Hotels, schools, offices and galleries often need to show a whiteboard, poster or canvas where no wall is free, and to clear it away afterwards. They need a folding tripod display easel: a floor stand that one person carries in, opens, sets to height and puts away without tools or loose pieces to lose. It stands indoors, on hard floor or carpet, which it must not mark. People brush past it, knock its feet and lean a hand on whatever holds the board.

We expect to sell 30,000 a year. It is a cheap product, and price decides between options that otherwise serve equally well.

We make metal and wooden furniture. We have wood machining, welding, presses, turning, moulding, tube and wire working and a paint line, and we buy castings, extrusions, textiles, springs and standard hardware from regular suppliers.

| Need | Target or limit |
|---|---|
| Board | up to 915 × 1,220 mm, 75 mm thick, 10 kg |
| Board's lower edge above the floor | from 650 mm or less to 900 mm or more, in steps of 170 mm at most |
| Board's backward lean | 6 to 12° |
| Floor space, without board | 1,100 × 600 mm at most |
| Folded, with the board supports fitted at any height setting | 1,700 × 140 × 180 mm at most |
| Mass | 4.5 kg at most |
| Tilt with the largest board | stands at 10° in any direction |
| Hand load on the front edge of a board support | 60 N without lasting bend |
| Push at a foot, in the direction that folds the stand | 60 N; stays open, no lasting bend |
| Hand force to lock or release | 40 N at most |
| Life | 2,000 set-ups |

**Design reasoning**

## What the loads come to

Lengths down a leg are from its head pivot.

- Board: 10 kg on two supports is 49 N each. A 60 N hand on one of them makes 109 N, which sizes them.
- Front foot pushed inward: the spreader, 670 mm below the head, takes 60 × 1,440 / 670 = 129 N.
- Rear foot pushed in or out: its restraint takes 60 × 1,447 / 682 = 127 N.

## A stance between floor space and tilt

The folded limit of 1,700 mm allows one-piece legs. Front legs of 1,515 mm fold to 1,533 mm overall. They open to 33.8° and stand 967 mm wide over the feet.

The rear leg is 1,455 mm long and stands at 19° to the front legs' plane. Being shorter, it leans the easel back 8.7°. The depth is 523 mm, measured to the supports at their lowest setting. At 24° it would stand steadier, but needs about 100 mm more and breaks the 600 mm limit. That leaves too little tilt.

## Choices weighed

| Question | Option | Result |
|---|---|---|
| Legs | two-section, telescopic | three clamps and three overlaps to pay for; the folded length doesn't need them |
| | **one-piece** | 1,533 mm folded |
| Tube, 25 mm square steel | 1.2 mm wall | adds 1.27 kg: 5.33 kg, over the limit |
| | **0.8 mm wall** | 4.06 kg in all |
| Front spreader | cord | nothing resists an inward push |
| | **two links, locked past centre** | holds both ways, stays attached |
| Rear restraint | cord | the leg can swing in |
| | **notched stay** | holds both ways |
| Board support | one tray across both legs | the legs are 334 to 614 mm apart at the four settings, and it must come off to fold |
| | **two hooks** | fit every setting |

The tube's section modulus is about 580 mm³. A 60 N push bends a front leg at the spreader with 60 × 805 = 48 Nm, or 83 MPa. The pivot holes lie on the neutral axis of that bending.

## A centre joint that can't be knocked shut

Two links, 236 mm between holes, join the front legs 700 mm down. A joint stopped exactly in line could still fold upwards under an inward push. Mine stops 14 mm below the line, where a lug on one link lands on the other's upper edge. An inward push then only loads the lug: 129 × 14 / 26 = 69 N.

To keep the joint down when the stand is moved, a disc spring presses each of the three pivots with 555 N. Taking friction as 0.25, I estimate 15 N to press the joint down and 21 N to lift it, the parts' weight included; this still needs a test.

The links lie flat on the legs. One steps back to pass behind the other, so the three rivet heads stand level, 7 mm ahead of the legs. The hooks' flat begins there too, so the heads don't pitch a board forward.

## A rear leg held both ways

The stay is a hairpin of flat bar round the rear leg, hinged to a clevis on the centre joint. Its left arm drops a notch over a sleeve on the leg. Its line of pull is nearly square to the front legs: 127 N lifts the centre joint with 127 × 7.3 / 216 = 4 N, well under the 21 N that holds it.

The stay has 3 mm of play on each side of the leg. The sleeve is 9.5 mm long, so the arm clears the rivet's head wherever the leg lies. The rivet grips the left wall only; an end showing on the right would catch the right arm as it drops.

## Two hinge directions under one hood

The front legs swing sideways and the rear leg swings back, so their pivots cross. A hat-shaped bracket inside the hood holds the rear leg between its ears, and its brims locate the front legs. Each leg has 0.5 mm of play per side before painting.

## Hooks moved by hand

Four holes at 160 mm pitch put the board's lower edge about 565 to 1,020 mm above the floor, in 151 mm steps. Each hook has an M6 screw fixed in it and a wing nut behind the leg. A square washer as wide as the tube leads the squeeze into the side walls.

The hook's weakest section is its neck, 19 × 4 mm. With a hand and half the board on the lip it sees 109 × 96 / 50.7 = 206 MPa. That is too near the 235 MPa at which S235 yields, so I use S355. A 3 mm neck would see 109 × 97 / 28.5 = 371 MPa and bend for good even in S355.

## Materials and processes at 30,000 a year

| Piece | Material | Process | What it asks of the shape |
|---|---|---|---|
| Legs | S235 tube, 25 × 0.8 | saw, drill, powder coat | square cuts; one pattern for left and right |
| Hood, hinge bracket | DC01, 1.5 and 2 mm | press tools, tumble, powder coat | one thickness, corner reliefs, a slot where bends scatter |
| Links | S355 strip, 5 mm, cold-forming grade | blank, form, tumble, powder coat | lug and joggle from the same blank, bent 4 mm inside |
| Clevis, hooks | S355 strip, 3 and 4 mm, cold-forming grade | press tools, tumble, powder coat | bends 3 mm inside; one hook for both sides until the shelves are made level |
| Stay | S355 flat, 20 × 3 | crop, pierce, two bends, mill notch, tumble, powder coat | constant section |
| Stay sleeve | S235 tube | saw, tumble, zinc plate | plain ends |
| Feet | TPE | injection mould | draft, a bore that strips off its core |

Bought: eight 5 mm semi-tubular rivets, one 4.8 mm blind rivet, nylon and steel washers, disc springs, screws and wing nuts. Pivot holes are 5.3 mm, to leave room for paint.

## Assembly

1. Blind-rivet the sleeve to the rear leg, then rivet that leg into the bracket while both sides can be reached.
2. Put the bracket in the hood and rivet both front legs through the two.
3. Rivet links and clevis at the centre, then the links to the legs. The setting tool's stop rides on the rivet washer, so the spring's height doesn't depend on the stack.
4. Slide the stay over the rear leg and rivet it to the clevis.
5. Push on the feet and fit the hooks.

## Check against the brief

| Target | Verdict |
|---|---|
| Board size, thickness, weight | met: 86 mm of flat shelf; 49 N at the lip gives 93 MPa |
| Lower edge | met: about 565 to 1,020 mm, 151 mm steps |
| Lean | met with the board set back against the easel, about 9°; **missed** with a thin board set at the lip, about 20° at the top setting; each shelf needs a sliding stop to hold boards back; how it grips, and still leaves room for a 75 mm board, is to be worked out |
| Floor space | met: 967 × 523 mm |
| Folded size | **missed** with hooks at the upper two settings, where the links fold; at the second the legs stay about 15° apart. At the lower two: 1,533 × 117 × 164 mm |
| Mass | met: 4.06 kg; to be checked again with the changes named here, which have 0.44 kg to spend |
| 10° tilt, loaded | **missed**: forwards, at the second-lowest setting, the centre of mass with a thin board on end is about 170 mm behind the toes and 1,160 mm up, so 8°; estimated at about 6° in the worst case. The front feet must stand further forward and the rear leg needs a cross foot that folds in line with it, both to be worked out for 10° all round within the size limits and 12° of lean |
| 60 N on a hook | met: 60 × 96 / 50.7 = 114 MPa on an empty hook, and 206 MPa with a board standing at the lip as well, against 355 |
| 60 N at a foot | front: met: 83 MPa in the leg against 235, and the push only presses the lug onto its stop. Rear: to be tested. Taken as a pinned beam, the links see 127 × 471 / 4 = 15 Nm. In 4 mm strip that is about 340 MPa at the centre hole, with hardly any margin, so they are 5 mm: 340 × 16 / 25 = 218 MPa |
| Hand force | to be tested: 15 and 21 N expected; the shorter links and broader centre bearing asked for below will raise both |
| Life | to be tested |
| Low price | not costed; to be worked out, with the changes included, before release |

Weak spots:

- A sideways kick at the rear foot is borne by the stay and one centre rivet. I estimate that they bend from 35 to 45 N. The centre joint needs a broader bearing and the stay a thicker bar, both to be worked out.
- The hooks tilt 17° with the legs, so a board stands on their outer edges. The shelves must be made level, which takes a left and a right hook.
- A hook's neck yields at about 185 N on the lip, its share of the board included; it has to bear 109 N.
- The feet have no steel insert over the sawn tube ends, which can cut through and mark the floor. Each foot needs one. That the TPE itself leaves no stain on hard floor or carpet isn't shown either, and has to be tested.
- Hooks at the upper settings must be moved down or taken off before folding. The spreader must move up until its links fold above a 900 mm top setting, with shorter links to keep the feet within 1,100 mm, though this loads the stay more.
- Changing the height takes the hook, wing nut and washer off the leg. They can be lost, which the brief wanted to avoid. The hook must be a collar that locks by a spring pin and slides on the leg below the raised spreader, which it can't pass.

None of these changes is in the model below yet. Its release must wait for all of them.

design.py (build123d, millimetres) builds the pieces and their assembly, and ends with product, the parts list, where each made piece names the folder of its shop programs. Its other words: bodies: what moves as one, the first standing still; joins: how the copies of a body hold; joints: a tree, each at 0 in the pose drawn; after: joints that move first; holds_by: the pair that keeps a setting, or hand, or load; lifted: off the floor for this move; flexible: thin and springy; stops: copies that meet at the end of a range; loops: pins that close a linkage; order: each copy with the way it comes from, and how far; show: about six seconds of the product at work; set: formed after fitting; carries: the load of its use; yearly: how many are made in a year; spec: the ratings, loads, sizes and flows of such a product.

FILE: design.py
"""Folding tripod display easel, standing open."""

from math import acos, asin, atan2, cos, degrees, hypot, radians, sin, sqrt, tan

from build123d import *


# Places are given in the plane of the front legs: origin midway between their rivets, y back, z up.

# Legs
TUBE, TUBE_R = 25, 2
TUBE_WALL = 0.8
LEG_L = 1515
LEG_TOP = 10  # above the rivet
LEG_X = 32  # front rivets, each side of the middle
REAR_L, REAR_ANGLE = 1455, 19  # shorter than the front legs, so that the easel leans back nearly 9 degrees
REAR_TOP, REAR_Y, REAR_Z = 8, 5, -2  # the rear leg above its rivet, and the rivet's place
SPREADER_AT = 700  # down the leg from its rivet
HOOK_FIRST, HOOK_PITCH, HOOK_LEVELS, HOOK_HOLE = 465, 160, 4, 7
HOOK_AT = HOOK_FIRST + 2 * HOOK_PITCH

# Pivots: 5 mm rivets; the holes and the end play leave room for the coat
PIVOT_D, PIVOT_HOLE = 5, 5.3
PLAY = 0.5  # beside each face that turns freely
WASHER_D, WASHER_T = 15, 1
WIDE_T, SHIM_T = 1.2, 0.5  # nylon washers at the centre and the stay, and between link and leg
# A greased disc spring keeps each spreader pivot pressed: 1.1 high when free, and unharmed if pried flat
DISC_D, DISC_BORE, DISC_T, DISC_H = 15, 5.2, 0.7, 0.8
RIVET_HEAD_D, RIVET_HEAD_H, RIVET_DIMPLE = 9, 1.5, 3
RIVET_BORE, RIVET_ROLL_D, RIVET_ROLL_H, RIVET_TAIL = 3.5, 7.5, 1.2, 3

# Hinge bracket
BRACKET_T, BRACKET_R, BRACKET_W, BRACKET_H = 2, 1, 86, 20
BRACKET_IN = TUBE / 2 + PLAY
BRACKET_FRONT, BRACKET_BACK = -TUBE / 2, 25
BRIM_SLOT = 6.5  # takes up the scatter of the bends

# Hood
HOOD_W, HOOD_LOW, HOOD_HIGH, HOOD_SLANT = 108, -10, 25, 13
HOOD_T, HOOD_R, HOOD_CORNER_R = 1.5, 1.5, 1.5
HOOD_SEAM, HOOD_RELIEF = 0.3, 1.5  # seams and reliefs at the folded corners
ARCH_W, ARCH_H = 28, 6  # in the back wall, which the rear leg thus never levers on
HOOD_FRONT = -TUBE / 2 - PLAY - HOOD_T
HOOD_BACK = BRACKET_BACK + HOOD_T
HOOD_BEND = HOOD_R + HOOD_T
HOOD_FLAT_H = HOOD_HIGH - HOOD_BEND - HOOD_LOW  # flat part of the front and back walls
HOOD_TAPER = HOOD_FLAT_H * tan(radians(HOOD_SLANT))
HOOD_TOP_X = HOOD_W / 2 - HOOD_TAPER
HOOD_FACE_X = HOOD_W / 2 - HOOD_BEND / cos(radians(HOOD_SLANT))
HOOD_NECK_X = HOOD_FACE_X - HOOD_TAPER - HOOD_RELIEF
HOOD_END_W = HOOD_FLAT_H / cos(radians(HOOD_SLANT))
HOOD_END_L = BRACKET_BACK - HOOD_SEAM - HOOD_FRONT

# Spreader: both links lie flat on the legs, and the three heads stand in one plane
LINK_L, LINK_W, LINK_END_R = 236, 22, 6
LINK_T, LINK_R = 5, 4
LINK_DROP = 14  # the centre joint stops this far past the line of the outer pivots
JOGGLE_AT, JOGGLE_ANGLE = 70, 30  # the lock link steps back to lap behind the front link
TAIL_L, TAIL_NECK, TAIL_R = 26, 14, 2  # its tail
LUG_W, LUG_L, LUG_ANGLE = 8, 10.1, 75  # the tail's stop lug, which ends level with the heads
JOGGLE = LINK_T + WIDE_T
JOGGLE_RUN = JOGGLE / tan(radians(JOGGLE_ANGLE))
LUG_X = (JOGGLE + LINK_T / 2) / tan(radians(LUG_ANGLE)) + LINK_T / 2 / sin(radians(LUG_ANGLE)) - TAIL_L  # its fold
LINK_ANGLE = degrees(asin(LINK_DROP / LINK_L))
LUG_Z = LINK_W / 2 / cos(radians(2 * LINK_ANGLE)) + TAIL_L * tan(radians(2 * LINK_ANGLE))
LINK_Y = -TUBE / 2 - SHIM_T - LINK_T

# Stay, from its pivot
STAY_L, STAY_W, STAY_T, STAY_R, STAY_RISE = 285, 20, 3, 5, 3
STAY_IN = TUBE / 2 + 3
# A notch in its left arm drops over a sleeve on the rear leg, and holds that leg both ways
SLEEVE_D, SLEEVE_WALL = 8, 1.2
SLEEVE_L = 2 * STAY_IN - TUBE + STAY_T + PLAY  # the arm stays off the rivet's head through all its side play
CATCH_W, CATCH_H, CATCH_LEAD = 8.6, 10, 2
CATCH_Z = CATCH_H - STAY_W / 2 - SLEEVE_D / 2  # the sleeve's middle
# A blind rivet holds the sleeve to the left wall only, so that the right arm drops past a smooth face
BLIND_D, BLIND_HOLE, BLIND_BULB, BLIND_TAIL = 4.8, 5.1, 7, 5
BLIND_HEAD_D, BLIND_HEAD_H, BLIND_MANDREL = 10, 2, 3

# Clevis; its pivots clear the backs of the folded front legs, and the rear leg folds in between them
CLEVIS_T, CLEVIS_R, CLEVIS_END_R, CLEVIS_PIN = 3, 3, 9, 27
CLEVIS_Y = LINK_Y + JOGGLE + LINK_T + WIDE_T
CLEVIS_IN = STAY_IN + STAY_T + WIDE_T + PLAY
CLEVIS_OUT = CLEVIS_IN + CLEVIS_T
CLEVIS_L = CLEVIS_PIN + STAY_W / 2

# Hook, from its screw
HOOK_W, HOOK_T, HOOK_R, HOOK_REACH = 25, 4, 3, 100
SHELF_Z, LIP_H, LIP_R = 21, 23, 12
SADDLE_LOW, SADDLE_HIGH, CHEEK_L, CHEEK_R = -14, 9, 20, 3
SADDLE_IN = TUBE / 2 + 1
NOTCH_X, NOTCH_H, NOTCH_R = 9.5, 3.5, 1  # relief above the cheeks

# Foot
FOOT_W, FOOT_H, FOOT_R, FOOT_DRAFT = 29, 19, 4, 1
FOOT_FLOOR, FOOT_GRIP, BORE_DRAFT = 3, 0.5, 0.5
FOOT_LEAD, BEAD_Z, BEAD_W, BEAD_H = 0.8, 10, 2, 0.2  # lead-in, and a gripping ring in the bore

# Fasteners
COAT = 0.2  # on the grip of a rivet that draws up coated faces
LINK_COAT, CENTRE_COAT = 0.3, 0.4  # on the spreader's rivets, with four and six such faces
HOOD_GRIP = HOOD_BACK - HOOD_FRONT + COAT
REAR_GRIP = 2 * (BRACKET_IN + BRACKET_T) + COAT
LINK_GRIP = TUBE / 2 + 2 * WASHER_T + DISC_H - LINK_Y + LINK_COAT
CENTRE_GRIP = CLEVIS_Y + CLEVIS_T + DISC_H + WASHER_T - LINK_Y + CENTRE_COAT
STAY_GRIP = CLEVIS_OUT - STAY_IN
CATCH_GRIP = SLEEVE_L + TUBE_WALL + COAT / 2
HOOK_SCREW_D, HOOK_SCREW_L = 6, 40
HOOK_WASHER_BORE, HOOK_WASHER_T = 6.6, 3

# The open pose follows from the links, and the lean from three feet on the floor
SPLAY = degrees(asin((LINK_L * cos(radians(LINK_ANGLE)) - LEG_X) / SPREADER_AT))
CENTRE_Z = -SPREADER_AT * cos(radians(SPLAY)) - LINK_DROP
LEFT = Pos(-LEG_X, 0, 0) * Rot(0, SPLAY, 0)
RIGHT = Pos(LEG_X, 0, 0) * Rot(0, -SPLAY, 0)
REAR = Pos(0, REAR_Y, REAR_Z) * Rot(REAR_ANGLE, 0, 0)
FRONT_LEGS = [LEFT, RIGHT]
PIVOTS = [leg * Pos(0, 0, -SPREADER_AT) for leg in FRONT_LEGS]
HOOKS = [leg * Pos(0, 0, -HOOK_AT) for leg in FRONT_LEGS]
CENTRE = Pos(0, 0, CENTRE_Z)
STAY = CENTRE * Pos(0, CLEVIS_Y + CLEVIS_PIN, 0) * Rot(STAY_RISE, 0, 0)
# The catch lies where the stay crosses the middle of the rear leg
STAY_LINE = Axis((STAY * Pos(0, 0, CATCH_Z)).position, Plane(STAY).y_dir)
CATCH = Pos(STAY_LINE.intersect(Plane(REAR.position, z_dir=Plane(REAR).y_dir)))
CATCH_Y = (STAY.inverse() * CATCH).position.Y
CATCH_AT = (CATCH.position - REAR.position).length
FEET = [LEFT * Pos(0, 0, LEG_TOP - LEG_L), RIGHT * Pos(0, 0, LEG_TOP - LEG_L), REAR * Pos(0, 0, REAR_TOP - REAR_L)]
TOE = FOOT_W / 2 - FOOT_R
FRONT_TOE = (FEET[0] * Pos(TOE, TOE, FOOT_R - FOOT_FLOOR)).position
REAR_TOE = (FEET[2] * Pos(0, -TOE, FOOT_R - FOOT_FLOOR)).position
LEAN = degrees(atan2(REAR_TOE.Z - FRONT_TOE.Z, REAR_TOE.Y - FRONT_TOE.Y))
HEAD = Pos(0, 0, FOOT_R - (Rot(-LEAN, 0, 0) * Pos(FRONT_TOE)).position.Z) * Rot(-LEAN, 0, 0)

UP = (Align.CENTER, Align.CENTER, Align.MIN)
DOWN = (Align.CENTER, Align.CENTER, Align.MAX)


def bent_section(middle, thickness, radius):
    """The section of a bent strip, from the corners of its middle line."""
    with BuildSketch() as section:
        with BuildLine():
            FilletPolyline(*middle, radius=radius + thickness / 2)
        trace(line_width=thickness)
    return section.sketch


# Down the leg from its rivet, and the diameter
FRONT_HOLES = [(0, PIVOT_HOLE), (SPREADER_AT, PIVOT_HOLE),
               *[(HOOK_FIRST + level * HOOK_PITCH, HOOK_HOLE) for level in range(HOOK_LEVELS)]]
REAR_HOLES = [(0, PIVOT_HOLE)]


def make_leg(top, length, plane, holes):
    with BuildPart() as leg:
        with BuildSketch(Plane.XY.offset(top)):
            RectangleRounded(TUBE, TUBE, TUBE_R)
            RectangleRounded(TUBE - 2 * TUBE_WALL, TUBE - 2 * TUBE_WALL, TUBE_R - TUBE_WALL, mode=Mode.SUBTRACT)
        extrude(amount=-length)
        with BuildSketch(plane):
            for down, d in holes:
                with Locations((0, -down)):
                    Circle(d / 2)
        extrude(amount=TUBE, both=True, mode=Mode.SUBTRACT)
    return leg.part


def make_front_leg():
    return make_leg(LEG_TOP, LEG_L, Plane.XZ, FRONT_HOLES)


def make_rear_leg():
    with BuildPart() as leg:
        add(make_leg(REAR_TOP, REAR_L, Plane.YZ, REAR_HOLES))
        with BuildSketch(Plane.YZ):
            with Locations((0, -CATCH_AT)):
                Circle(BLIND_HOLE / 2)
        extrude(amount=-TUBE, mode=Mode.SUBTRACT)
    return leg.part


def make_hood():
    half = HOOD_T / 2
    with BuildPart() as hood:
        # front wall
        with BuildSketch(Plane.XZ.offset(-HOOD_FRONT)):
            with Locations((0, HOOD_LOW + HOOD_FLAT_H / 2)):
                Trapezoid(2 * HOOD_FACE_X, HOOD_FLAT_H, 90 - HOOD_SLANT)
        extrude(amount=-HOOD_T)
        # end walls, folded back from its slanted edges
        with BuildSketch(Plane(Pos(HOOD_FACE_X, HOOD_FRONT, HOOD_LOW) * Rot(0, -HOOD_SLANT, 0))):
            add(bent_section([(-HOOD_T, half), (HOOD_BEND - half, half), (HOOD_BEND - half, HOOD_END_L)], HOOD_T, HOOD_R))
        mirror(extrude(amount=HOOD_END_W), Plane.YZ)
        split(bisect_by=Plane.XY.offset(HOOD_LOW))
        # top and back wall
        with BuildSketch(Plane.YZ):
            add(bent_section([(HOOD_FRONT + half, HOOD_LOW), (HOOD_FRONT + half, HOOD_HIGH - half),
                              (HOOD_FRONT + 2 * HOOD_BEND, HOOD_HIGH - half)], HOOD_T, HOOD_R))
        extrude(amount=HOOD_NECK_X, both=True)
        with BuildSketch(Plane.YZ):
            add(bent_section([(HOOD_FRONT + HOOD_BEND, HOOD_HIGH - half), (HOOD_BACK - half, HOOD_HIGH - half),
                              (HOOD_BACK - half, 0)], HOOD_T, HOOD_R))
        extrude(amount=HOOD_TOP_X, both=True)
        with BuildSketch(Plane.XZ.offset(-HOOD_BACK)) as back:
            with Locations((0, HOOD_LOW + HOOD_FLAT_H / 2)):
                Trapezoid(HOOD_W, HOOD_FLAT_H, 90 - HOOD_SLANT)
            fillet(back.vertices().group_by(Axis.Y)[0], HOOD_CORNER_R)
            with Locations((0, HOOD_LOW)):
                RectangleRounded(ARCH_W, 2 * ARCH_H, HOOD_CORNER_R, mode=Mode.SUBTRACT)
        extrude(amount=HOOD_T)
        with BuildSketch(Plane.XZ):
            with GridLocations(2 * LEG_X, 0, 2, 1):
                Circle(PIVOT_HOLE / 2)
        extrude(amount=HOOD_W, both=True, mode=Mode.SUBTRACT)
    return hood.part


def make_hinge_bracket():
    """A hat: the rear leg turns between its ears, the front legs ahead of its brims; its tips rest on the hood's back."""
    half = BRACKET_T / 2
    side = [(BRACKET_IN + half, BRACKET_FRONT + half), (BRACKET_IN + half, BRACKET_IN + half),
            (BRACKET_W / 2 - half, BRACKET_IN + half), (BRACKET_W / 2 - half, BRACKET_BACK)]
    with BuildPart() as bracket:
        with BuildSketch():
            add(bent_section([*[(-x, y) for x, y in reversed(side)], *side], BRACKET_T, BRACKET_R))
        extrude(amount=BRACKET_H / 2, both=True)
        fillet(bracket.edges().filter_by(Axis.X).group_by(Axis.Y)[-1], BRACKET_T)
        with BuildSketch(Plane.XZ):
            with GridLocations(2 * LEG_X, 0, 2, 1):
                SlotOverall(BRIM_SLOT, PIVOT_HOLE)
        extrude(amount=-BRACKET_BACK, mode=Mode.SUBTRACT)
        with BuildSketch(Plane.YZ):
            with Locations((REAR_Y, REAR_Z)):
                Circle(PIVOT_HOLE / 2)
        extrude(amount=BRACKET_IN + BRACKET_T, both=True, mode=Mode.SUBTRACT)
    return bracket.part


def make_front_link():
    with BuildPart() as link:
        with BuildSketch(Plane.XZ):
            with Locations((-LINK_L / 2, 0)):
                RectangleRounded(LINK_L + LINK_W, LINK_W, LINK_END_R)
            with Locations((0, 0), (-LINK_L, 0)):
                Circle(PIVOT_HOLE / 2, mode=Mode.SUBTRACT)
        extrude(amount=-LINK_T)
    return link.part


def make_lock_link():
    """Its tail runs on behind the front link; just past centre, the lug lands edgewise on that link's upper edge."""
    half, end, top = LINK_W / 2, LINK_L + LINK_W / 2, LUG_Z + LUG_W
    front, back, tail = LINK_T / 2, JOGGLE + LINK_T / 2, -TAIL_L - LINK_T
    tip = (LUG_X - LUG_L * cos(radians(LUG_ANGLE)), back - LUG_L * sin(radians(LUG_ANGLE)))
    with BuildPart() as link:
        with BuildSketch():
            add(bent_section([tip, (LUG_X, back), (JOGGLE_AT, back), (JOGGLE_AT + JOGGLE_RUN, front), (end, front)], LINK_T, LINK_R))
        extrude(amount=top, both=True)
        with BuildSketch(Plane.XZ) as outline:
            Polygon((-TAIL_NECK, -half), (end, -half), (end, half), (half, half), (-TAIL_NECK, top), (tail, top),
                    (tail, LUG_Z), (-TAIL_NECK, LUG_Z), align=None)
            fillet(outline.vertices().filter_by_position(Axis.Y, -half, half), LINK_END_R)
            fillet(outline.vertices().sort_by_distance((-TAIL_NECK, LUG_Z))[0], TAIL_R)
            with Locations((0, 0), (LINK_L, 0)):
                Circle(PIVOT_HOLE / 2, mode=Mode.SUBTRACT)
        extrude(amount=LINK_W, both=True, mode=Mode.INTERSECT)
        fillet(link.faces().sort_by_distance((*tip, top - LUG_W / 2))[0].edges().filter_by(Axis.Z, reverse=True), TAIL_R)
    return link.part


def make_clevis():
    ear, back = CLEVIS_IN + CLEVIS_T / 2, CLEVIS_T / 2
    with BuildPart() as clevis:
        with BuildSketch():
            add(bent_section([(-ear, CLEVIS_L), (-ear, back), (ear, back), (ear, CLEVIS_L)], CLEVIS_T, CLEVIS_R))
        extrude(amount=STAY_W / 2, both=True)
        fillet(clevis.edges().filter_by(Axis.X).group_by(Axis.Y)[-1], CLEVIS_END_R)
        with Locations(Plane.XZ):
            Hole(PIVOT_HOLE / 2)
        with Locations(Plane.YZ.shift_origin((0, CLEVIS_PIN, 0))):
            Hole(PIVOT_HOLE / 2)
    return clevis.part


def make_stay():
    """A hairpin round the rear leg. Latched, it rises just 3 degrees from square to the front legs, so that its pull hardly lifts the spreader."""
    arm, end = STAY_IN + STAY_T / 2, STAY_L - STAY_T / 2
    with BuildPart() as stay:
        with BuildSketch():
            add(bent_section([(-arm, -STAY_W / 2), (-arm, end), (arm, end), (arm, -STAY_W / 2)], STAY_T, STAY_R))
        extrude(amount=STAY_W / 2, both=True)
        with Locations(Plane.YZ):
            Hole(PIVOT_HOLE / 2)
        with BuildSketch(Plane.YZ):
            with Locations((CATCH_Y, -STAY_W / 2)):
                SlotOverall(2 * CATCH_H, CATCH_W, rotation=90)
        extrude(amount=-CLEVIS_IN, mode=Mode.SUBTRACT)
        chamfer(stay.edges().filter_by(Axis.X).sort_by_distance((-arm, CATCH_Y - CATCH_W / 2, -STAY_W / 2))[0], CATCH_LEAD)
    return stay.part


def make_stay_sleeve():
    return make_ring(SLEEVE_D - 2 * SLEEVE_WALL, SLEEVE_D, SLEEVE_L)


def make_hook():
    half, cheek = HOOK_T / 2, SADDLE_IN + HOOK_T / 2
    with BuildPart() as hook:
        # tab, shelf and lip
        with BuildSketch(Plane.YZ):
            add(bent_section([(-half, SADDLE_HIGH), (-half, SHELF_Z - half), (half - HOOK_REACH, SHELF_Z - half),
                              (half - HOOK_REACH, SHELF_Z + LIP_H)], HOOK_T, HOOK_R))
        extrude(amount=HOOK_W / 2, both=True)
        fillet(hook.edges().filter_by(Axis.Y).group_by(Axis.Z)[-1], LIP_R)
        # saddle round the leg
        with BuildSketch(Plane.XY.offset(SADDLE_LOW)):
            add(bent_section([(-cheek, CHEEK_L), (-cheek, -half), (cheek, -half), (cheek, CHEEK_L)], HOOK_T, HOOK_R))
        extrude(amount=SADDLE_HIGH - SADDLE_LOW)
        fillet(hook.edges().filter_by(Axis.X).group_by(Axis.Y)[-1], CHEEK_R)
        with BuildSketch(Plane.XZ):
            with Locations((0, SADDLE_HIGH + NOTCH_H / 2)):
                with GridLocations(2 * NOTCH_X + HOOK_W, 0, 2, 1):
                    RectangleRounded(HOOK_W, NOTCH_H, NOTCH_R)
            Circle(HOOK_SCREW_D / 2)  # tapped M6: the screw stays tight in it, as a stud
        extrude(amount=HOOK_T, mode=Mode.SUBTRACT)
    return hook.part


def make_foot():
    """A soft cap, stretched over the end of the 25 mm square tube."""
    with BuildPart() as foot:
        with BuildSketch(Plane.XY.offset(-FOOT_FLOOR)):
            Rectangle(FOOT_W, FOOT_W)
        extrude(amount=FOOT_H, taper=-FOOT_DRAFT)
        fillet(foot.edges() - foot.edges().group_by(Axis.Z)[-1], FOOT_R)
        with BuildSketch():
            RectangleRounded(TUBE - 2 * FOOT_GRIP, TUBE - 2 * FOOT_GRIP, TUBE_R - FOOT_GRIP)
        extrude(amount=FOOT_H - FOOT_FLOOR, taper=-BORE_DRAFT, mode=Mode.SUBTRACT)
        chamfer(foot.faces().sort_by(Axis.Z)[-1].inner_wires()[0].edges(), FOOT_LEAD)
        with BuildSketch(Plane.XY.offset(BEAD_Z)):
            RectangleRounded(TUBE, TUBE, TUBE_R)
            crest = FOOT_GRIP + BEAD_H
            RectangleRounded(TUBE - 2 * crest, TUBE - 2 * crest, TUBE_R - crest, mode=Mode.SUBTRACT)
        extrude(amount=BEAD_W)
    return foot.part


# Standard parts


def make_ring(bore, outside, length):
    with BuildPart() as ring:
        Cylinder(outside / 2, length, align=UP)
        Hole(bore / 2)
    return ring.part


def make_disc_spring():
    """DIN 2093, at its working height; the outer edge stands on the seat."""
    cone = DISC_H - DISC_T
    with BuildPart() as disc:
        with BuildSketch(Plane.XZ):
            Polygon((DISC_D / 2, 0), (DISC_D / 2, DISC_T), (DISC_BORE / 2, DISC_H), (DISC_BORE / 2, cone), align=None)
        revolve(axis=Axis.Z)
    return disc.part


def make_rivet(grip):
    """A semi-tubular rivet, with its end rolled over."""
    with BuildPart() as rivet:
        with BuildSketch(Plane.XZ):
            with BuildLine():
                rim = (RIVET_HEAD_D / 2, RIVET_HEAD_H / 4)
                Polyline((0, RIVET_HEAD_H), (0, -grip + WASHER_T), (RIVET_BORE / 2, -grip), (RIVET_BORE / 2, -grip - RIVET_ROLL_H),
                         (RIVET_ROLL_D / 2, -grip - RIVET_ROLL_H), (RIVET_ROLL_D / 2, -grip),
                         (PIVOT_D / 2, -grip), (PIVOT_D / 2, 0), (RIVET_HEAD_D / 2, 0), rim)
                TangentArc((0, RIVET_HEAD_H), rim, tangent=(1, 0))
            make_face()
        revolve(axis=Axis.Z)
        fillet(rivet.edges().group_by(Axis.Z)[0], RIVET_ROLL_H / 2)
        with Locations((0, 0, RIVET_HEAD_H)):
            Cone(0, RIVET_DIMPLE / 2, RIVET_HEAD_H / 2, align=DOWN, mode=Mode.SUBTRACT)
    return rivet.part


def make_catch_rivet():
    """ISO 15979 blind rivet 4.8 x 16, as set, with the stub of its mandrel."""
    with BuildPart() as rivet:
        Cylinder(BLIND_HEAD_D / 2, BLIND_HEAD_H, align=UP)
        Cylinder(BLIND_D / 2, CATCH_GRIP, align=DOWN)
        with Locations((0, 0, -CATCH_GRIP)):
            Cone(BLIND_D / 2, BLIND_BULB / 2, BLIND_TAIL, align=DOWN)
        fillet(rivet.edges().group_by(Axis.Z)[-1], 0.75 * BLIND_HEAD_H)
        with Locations((0, 0, BLIND_HEAD_H)):
            Hole(BLIND_MANDREL / 2, BLIND_HEAD_H / 2)
    return rivet.part

def make_hook_screw():
    """ISO 7045 M6 pan head with a cross recess."""
    d, head, high = HOOK_SCREW_D, 12, 4.6
    with BuildPart() as screw:
        Cylinder(head / 2, high, align=UP)
        fillet(screw.edges().group_by(Axis.Z)[-1], high / 2)
        Cylinder(d / 2, HOOK_SCREW_L, align=DOWN)
        with BuildSketch(Plane.XY.offset(high)):
            Rectangle(d, d / 5)
            Rectangle(d / 5, d)
        extrude(amount=-high / 2, mode=Mode.SUBTRACT)
    return screw.part


def make_hook_washer():
    """A square plate washer, as wide as the leg: it leads the wing nut's squeeze into the side walls."""
    with BuildPart() as washer:
        with BuildSketch():
            RectangleRounded(TUBE, TUBE, TUBE_R)
            Circle(HOOK_WASHER_BORE / 2, mode=Mode.SUBTRACT)
        extrude(amount=HOOK_WASHER_T)
    return washer.part


def make_wing_nut():
    """DIN 315 M6."""
    with BuildPart() as nut:
        with BuildSketch(Plane.XZ):
            Polygon((4, 2.8), (8, 2.8), (15, 13.8), (10.2, 15.6), (4, 7.8), align=None)
            mirror(about=Plane.YZ)
        extrude(amount=1.2, both=True)
        Cone(6, 4.8, 7.8, align=UP)
        Hole(HOOK_SCREW_D / 2)
    return nut.part

def ahead(place, y):
    """On a pivot that runs front to back, facing the front."""
    return HEAD * place * Pos(0, y, 0) * Rot(90, 0, 0)


def behind(place, y):
    return HEAD * place * Pos(0, y, 0) * Rot(-90, 0, 0) * Rot(0, 0, 90)


def across(place, x, side=1):
    """On a pivot that runs sideways, facing right (1) or left (-1)."""
    return HEAD * place * Pos(side * x, 0, 0) * Rot(0, side * 90, 0)


if __name__ == "__main__":
    front_leg, hook, foot = make_front_leg(), make_hook(), make_foot()
    shim, wide, plain = (make_ring(PIVOT_HOLE, WASHER_D, t) for t in (SHIM_T, WIDE_T, WASHER_T))
    disc = make_disc_spring()
    hood_rivet, link_rivet, stay_rivet = make_rivet(HOOD_GRIP), make_rivet(LINK_GRIP), make_rivet(STAY_GRIP)
    hook_screw, hook_washer, wing_nut = make_hook_screw(), make_hook_washer(), make_wing_nut()
    face = TUBE / 2
    seats = [*[(pivot, face + WASHER_T) for pivot in PIVOTS], (CENTRE, CLEVIS_Y + CLEVIS_T)]  # of the disc springs
    assembly = Compound(children=[
        HEAD * make_hood(),  # Hood-1
        HEAD * make_hinge_bracket(),  # Hinge bracket-1
        *[HEAD * leg * front_leg for leg in FRONT_LEGS],  # Front leg
        HEAD * REAR * make_rear_leg(),  # Rear leg-1
        *[HEAD * place * foot for place in FEET],  # Foot
        *[ahead(leg, HOOD_FRONT) * hood_rivet for leg in FRONT_LEGS],  # Hood rivet
        across(REAR, BRACKET_IN + BRACKET_T) * make_rivet(REAR_GRIP),  # Rear rivet-1
        HEAD * CENTRE * Pos(0, LINK_Y, 0) * Rot(0, LINK_ANGLE, 0) * make_front_link(),  # Front link-1
        HEAD * CENTRE * Pos(0, LINK_Y, 0) * Rot(0, -LINK_ANGLE, 0) * make_lock_link(),  # Lock link-1
        *[ahead(pivot, LINK_Y) * link_rivet for pivot in PIVOTS],  # Link rivet
        ahead(CENTRE, LINK_Y) * make_rivet(CENTRE_GRIP),  # Centre rivet-1
        *[ahead(pivot, -face) * shim for pivot in PIVOTS],  # Link washer
        *[ahead(CENTRE, y) * wide for y in (LINK_Y + JOGGLE, CLEVIS_Y)],  # Wide washer
        *[behind(place, y) * disc for place, y in seats],  # Disc spring
        *[behind(place, y + DISC_H) * plain for place, y in seats],  # Rivet washer
        *[behind(pivot, face) * plain for pivot in PIVOTS],  # Rivet washer
        HEAD * CENTRE * Pos(0, CLEVIS_Y, 0) * make_clevis(),  # Clevis-1
        HEAD * STAY * make_stay(),  # Stay-1
        *[across(STAY, STAY_IN + STAY_T + PLAY / 2, side) * wide for side in (-1, 1)],  # Wide washer
        *[across(STAY, -STAY_IN, side) * stay_rivet for side in (1, -1)],  # Stay rivet
        across(CATCH, face, -1) * make_stay_sleeve(),  # Stay sleeve-1
        across(CATCH, face + SLEEVE_L, -1) * make_catch_rivet(),  # Catch rivet-1
        *[HEAD * place * Pos(0, -face, 0) * hook for place in HOOKS],  # Hook
        *[ahead(place, -face - HOOK_T) * hook_screw for place in HOOKS],  # Hook screw
        *[behind(place, face) * hook_washer for place in HOOKS],  # Hook washer
        *[behind(place, face + HOOK_WASHER_T) * wing_nut for place in HOOKS],  # Wing nut
    ])

PAINT = "#b9bcc3 paint"
STRIP = "structural steel S355"

# The centre joint rises until the front legs, all but parallel, close on the clevis
FOLDED_X = LEG_X + (CLEVIS_OUT + TUBE / 2 - LEG_X) * SPREADER_AT / (SPREADER_AT - LINK_L + STAY_W / 2)
LIFT = sqrt(LINK_L**2 - FOLDED_X**2) - SPREADER_AT - CENTRE_Z
LOOP = STAY_L - STAY_T
UNLATCH = 8  # the stay is lifted so far off its catch


def rear_swing(place, gap):
    """How far the rear leg turns until its middle line passes a point at this gap."""
    y, z = place.position.Y - REAR_Y, REAR_Z - place.position.Z
    return degrees(atan2(y, z) + asin(gap / hypot(y, z))) - REAR_ANGLE


# Unlatched, the rear leg swings from the centre rivet's end to the closed end of the stay
RIVET_END = CENTRE * Pos(0, LINK_Y + CENTRE_GRIP + RIVET_ROLL_H, 0)
REAR_IN = rear_swing(RIVET_END, TUBE / 2)
REAR_OUT = rear_swing(STAY * Rot(UNLATCH, 0, 0) * Pos(0, LOOP, -STAY_W / 2), -TUBE / 2)
# With all folded, the stay swings down or up until its closed end lies on the rear leg
REAR_FOLDED = rear_swing(Pos(0, 0, LIFT) * RIVET_END, TUBE / 2 + PLAY)
FOLDED_GAP = TUBE / 2 - ((REAR * Rot(REAR_FOLDED, 0, 0)).inverse() * Pos(0, 0, LIFT) * STAY).position.Y
STAY_SWING = degrees(acos(FOLDED_GAP / hypot(LOOP, STAY_W / 2)) - atan2(STAY_W / 2, LOOP))
STAY_DOWN, STAY_UP = (REAR_ANGLE + REAR_FOLDED - STAY_RISE + side * STAY_SWING for side in (-1, 1))


def at(place):
    return list((HEAD * place).position)


def way(place, x, y, z):
    return list((HEAD * place * Pos(x, y, z)).position - (HEAD * place).position)


def put(names, source=None, travel=60):
    return {"put": names, "from": source, "travel": travel} if source else {"put": names}


def copies(name, *numbers):
    return [f"{name}-{n}" for n in numbers]


FORWARD, BACKWARD, UPWARD, DOWNWARD = (way(CENTRE, *v) for v in ((0, -1, 0), (0, 1, 0), (0, 0, 1), (0, 0, -1)))
LEFTWARD, RIGHTWARD = [-1, 0, 0], [1, 0, 0]


def made(folder, material, finish=PAINT):
    return {"folder": folder, "material": material, "finish": finish}


def rivet(grip):
    return {"bought": f"semi-tubular rivet 5 x {round(grip + RIVET_TAIL)}, oval head, steel, grips {grip:g}",
            "material": "zinc steel", "finish": "zinc steel", "set": True}


def steel_washer(name):
    return {"bought": f"{name}, zinc steel", "material": "mild steel", "finish": "zinc steel"}


def nylon_washer(t):
    return {"bought": f"plastic washer M5, 5.3 x 15 x {t}, wide, nylon", "material": "pa66", "finish": "white nylon"}


product = {
    "name": "Folding tripod display easel",
    "yearly": 30000,
    "pieces": {
        "Hood": made("hood", "steel DC01"),
        "Hinge bracket": made("hinge_bracket", "steel DC01"),
        "Front leg": made("front_leg", "mild steel S235"),
        "Rear leg": made("rear_leg", "mild steel S235"),
        "Front link": made("front_link", STRIP),
        "Lock link": made("lock_link", STRIP),
        "Clevis": made("clevis", STRIP),
        "Stay": made("stay", STRIP),
        "Stay sleeve": made("stay_sleeve", "mild steel S235", "zinc steel"),
        "Hook": made("hook", STRIP),
        "Foot": made("foot", "TPE", "#898d96 plastic"),
        "Hood rivet": rivet(HOOD_GRIP),
        "Rear rivet": rivet(REAR_GRIP),
        "Link rivet": rivet(LINK_GRIP),
        "Centre rivet": rivet(CENTRE_GRIP),
        "Stay rivet": rivet(STAY_GRIP),
        "Catch rivet": {"bought": "steel blind rivet 4.8 x 16, dome, zinc steel, grip 8 to 11", "material": "mild steel",
                        "finish": "zinc steel", "set": True},
        "Link washer": nylon_washer(SHIM_T),
        "Wide washer": nylon_washer(WIDE_T),
        "Disc spring": {"bought": f"disc spring DIN 2093, {DISC_D} x {DISC_BORE} x {DISC_T}, 555 N", "material": "spring steel 51CrV4",
                        "finish": "phosphated, dark grey", "flexible": True},
        "Rivet washer": steel_washer("large or penny washer ISO7093 M5, 15 x 1"),
        "Hook screw": {"bought": f"ISO7045 M6x{HOOK_SCREW_L}"},
        "Hook washer": steel_washer(f"square plate washer M6, {TUBE} x {TUBE} x {HOOK_WASHER_T}"),
        "Wing nut": {"bought": "DIN315 M6"},
    },
    "bodies": {
        "head": ["Hood-1", "Hinge bracket-1"],
        **{f"{side} leg": [*[f"{name}-{n}" for name in ("Front leg", "Foot", "Hook", "Hook screw", "Hook washer", "Wing nut",
                                                        "Link rivet", "Link washer", "Disc spring")],
                           *copies("Rivet washer", n, n + 3)] for n, side in ((1, "left"), (2, "right"))},
        "rear leg": ["Rear leg-1", "Foot-3", "Stay sleeve-1", "Catch rivet-1"],
        "front link": ["Front link-1"],
        "lock link": ["Lock link-1"],
        "centre": ["Clevis-1", "Centre rivet-1", "Disc spring-3", "Rivet washer-3", *copies("Wide washer", 1, 2, 3, 4),
                   *copies("Stay rivet", 1, 2)],
        "stay": ["Stay-1"],
    },
    "joins": [
        # The rivets' ends are rolled over against a press stop, so that the tubes aren't crushed and the joints turn.
        # On the spreader that stop rides on the rivet washer, held down with the spring's load, so the stack's scatter drops out
        ["Hood rivet-1", "Hood-1", "stake"], ["Hood rivet-2", "Hood-1", "stake"], ["Rear rivet-1", "Hinge bracket-1", "stake"],
        ["Link rivet-1", "Rivet washer-1", "stake"], ["Link rivet-2", "Rivet washer-2", "stake"],
        ["Centre rivet-1", "Rivet washer-3", "stake"], ["Catch rivet-1", "Rear leg-1", "stake"],
        ["Stay rivet-1", "Clevis-1", "stake"], ["Stay rivet-2", "Clevis-1", "stake"],
        ["Foot-1", "Front leg-1", "press"], ["Foot-2", "Front leg-2", "press"], ["Foot-3", "Rear leg-1", "press"],
    ],
    "joints": [
        {"name": "spreader", "type": "slide", "on": "head", "moves": "centre", "at": at(CENTRE), "axis": UPWARD,
         "range": [0, LIFT], "after": {"stay": UNLATCH}, "lifted": True, "holds_by": ["Link washer-2", "Lock link-1"]},
        {"name": "left leg", "type": "hinge", "on": "head", "moves": "left leg", "at": at(LEFT), "axis": BACKWARD},
        {"name": "right leg", "type": "hinge", "on": "head", "moves": "right leg", "at": at(RIGHT), "axis": FORWARD},
        {"name": "front link", "type": "hinge", "on": "centre", "moves": "front link", "at": at(CENTRE), "axis": BACKWARD},
        {"name": "lock link", "type": "hinge", "on": "centre", "moves": "lock link", "at": at(CENTRE), "axis": FORWARD},
        {"name": "rear leg", "type": "hinge", "on": "head", "moves": "rear leg", "at": at(REAR), "axis": RIGHTWARD,
         "range": [REAR_IN, REAR_OUT], "after": {"stay": UNLATCH}, "lifted": True, "holds_by": ["Stay sleeve-1", "Stay-1"]},
        # It turns freely: as the rear leg swings out it rides on the sleeve, and its weight drops the notch over that
        {"name": "stay", "type": "hinge", "on": "centre", "moves": "stay", "at": at(STAY), "axis": RIGHTWARD,
         "range": [STAY_DOWN, STAY_UP], "after": {"spreader": LIFT, "rear leg": REAR_FOLDED}, "lifted": True, "holds_by": "hand"},
    ],
    "loops": [
        {"between": ["left leg", "front link"], "at": at(PIVOTS[0]), "axis": BACKWARD},
        {"between": ["right leg", "lock link"], "at": at(PIVOTS[1]), "axis": BACKWARD},
    ],
    "stops": [
        {"joint": "spreader", "at": 0, "between": ["Lock link-1", "Front link-1"]},
        {"joint": "spreader", "at": LIFT, "between": ["Clevis-1", "Front leg-2"]},
        {"joint": "rear leg", "at": REAR_IN, "between": ["Rear leg-1", "Centre rivet-1"]},
        {"joint": "rear leg", "at": REAR_OUT, "between": ["Rear leg-1", "Stay-1"]},
        {"joint": "stay", "at": STAY_DOWN, "between": ["Stay-1", "Rear leg-1"]},
        {"joint": "stay", "at": STAY_UP, "between": ["Stay-1", "Rear leg-1"]},
    ],
    "order": [
        put(["Hood-1"]),
        {"group": "rear", "steps": [
            put(["Rear leg-1"]),
            put(["Stay sleeve-1"], LEFTWARD),
            put(["Catch rivet-1"], LEFTWARD),
            put(["Hinge bracket-1"], FORWARD),
            put(["Rear rivet-1"], RIGHTWARD)]},
        put(["@rear"], DOWNWARD),
        put(copies("Front leg", 1, 2), DOWNWARD),
        put(copies("Hood rivet", 1, 2), FORWARD),
        {"group": "spreader", "steps": [
            put(["Clevis-1"]),
            put(["Wide washer-2"], FORWARD),
            put(["Lock link-1"], FORWARD),
            put(["Wide washer-1"], FORWARD),
            put(["Front link-1"], FORWARD),
            put(["Disc spring-3"], BACKWARD),
            put(["Rivet washer-3"], BACKWARD),
            put(["Centre rivet-1"], FORWARD)]},
        put(copies("Link washer", 1, 2), FORWARD),
        put(["@spreader"], FORWARD),
        *[put(names, BACKWARD) for names in (copies("Rivet washer", 4, 5), copies("Disc spring", 1, 2), copies("Rivet washer", 1, 2))],
        put(copies("Link rivet", 1, 2), FORWARD),
        {"put": ["Stay-1"], "path": [way(STAY, 0, 0, STAY_W), way(STAY, 0, STAY_L, 0)]},
        put(copies("Wide washer", 3, 4), UPWARD),
        {"put": ["Stay rivet-1"], "path": [way(STAY, STAY_IN, 0, 0), way(STAY, 0, 0, STAY_W)]},
        {"put": ["Stay rivet-2"], "path": [way(STAY, -STAY_IN, 0, 0), way(STAY, 0, 0, STAY_W)]},
        *[put([f"Foot-{n}"], way(place, 0, 0, -1)) for n, place in enumerate(FEET, 1)],
        *[{"group": f"hook {n}", "steps": [put([f"Hook-{n}"]), put([f"Hook screw-{n}"], FORWARD)]} for n in (1, 2)],
        *[put([f"@hook {n}"], FORWARD) for n in (1, 2)],
        put(copies("Hook washer", 1, 2), BACKWARD),
        put(copies("Wing nut", 1, 2), BACKWARD),
    ],
    "show": [
        {"move": {"stay": UNLATCH}, "seconds": 0.4},
        {"move": {"rear leg": REAR_FOLDED}, "seconds": 0.8},
        {"move": {"spreader": LIFT}, "seconds": 1.2},
        {"move": {"stay": STAY_DOWN}, "seconds": 0.7},
        {"move": {"stay": UNLATCH}, "seconds": 0.7},
        {"move": {"spreader": 0}, "seconds": 1.2},
        {"move": {"rear leg": 0}, "seconds": 0.8},
        {"move": {"stay": 0}, "seconds": 0.4},
    ],
    "carries": [{"on": copies("Hook", 1, 2), "newtons": 100}],  # a 10 kg board
    "spec": {"size": [None, None, 1460], "grams": 4060, "loads": [
        # a hand on a hook's tip, on the centre joint, and on the rear leg
        {"on": "Hook-1", "newtons": 60, "way": [0, 0, -1],
         "at": at(HOOKS[0] * Pos(0, HOOK_T + HOOK_R - HOOK_REACH - TUBE / 2, SHELF_Z))},
        {"on": "Front link-1", "newtons": 100, "way": DOWNWARD, "at": at(CENTRE * Pos(0, LINK_Y, LINK_W / 2))},
        {"joint": "rear leg", "newtons": 60}]},
}
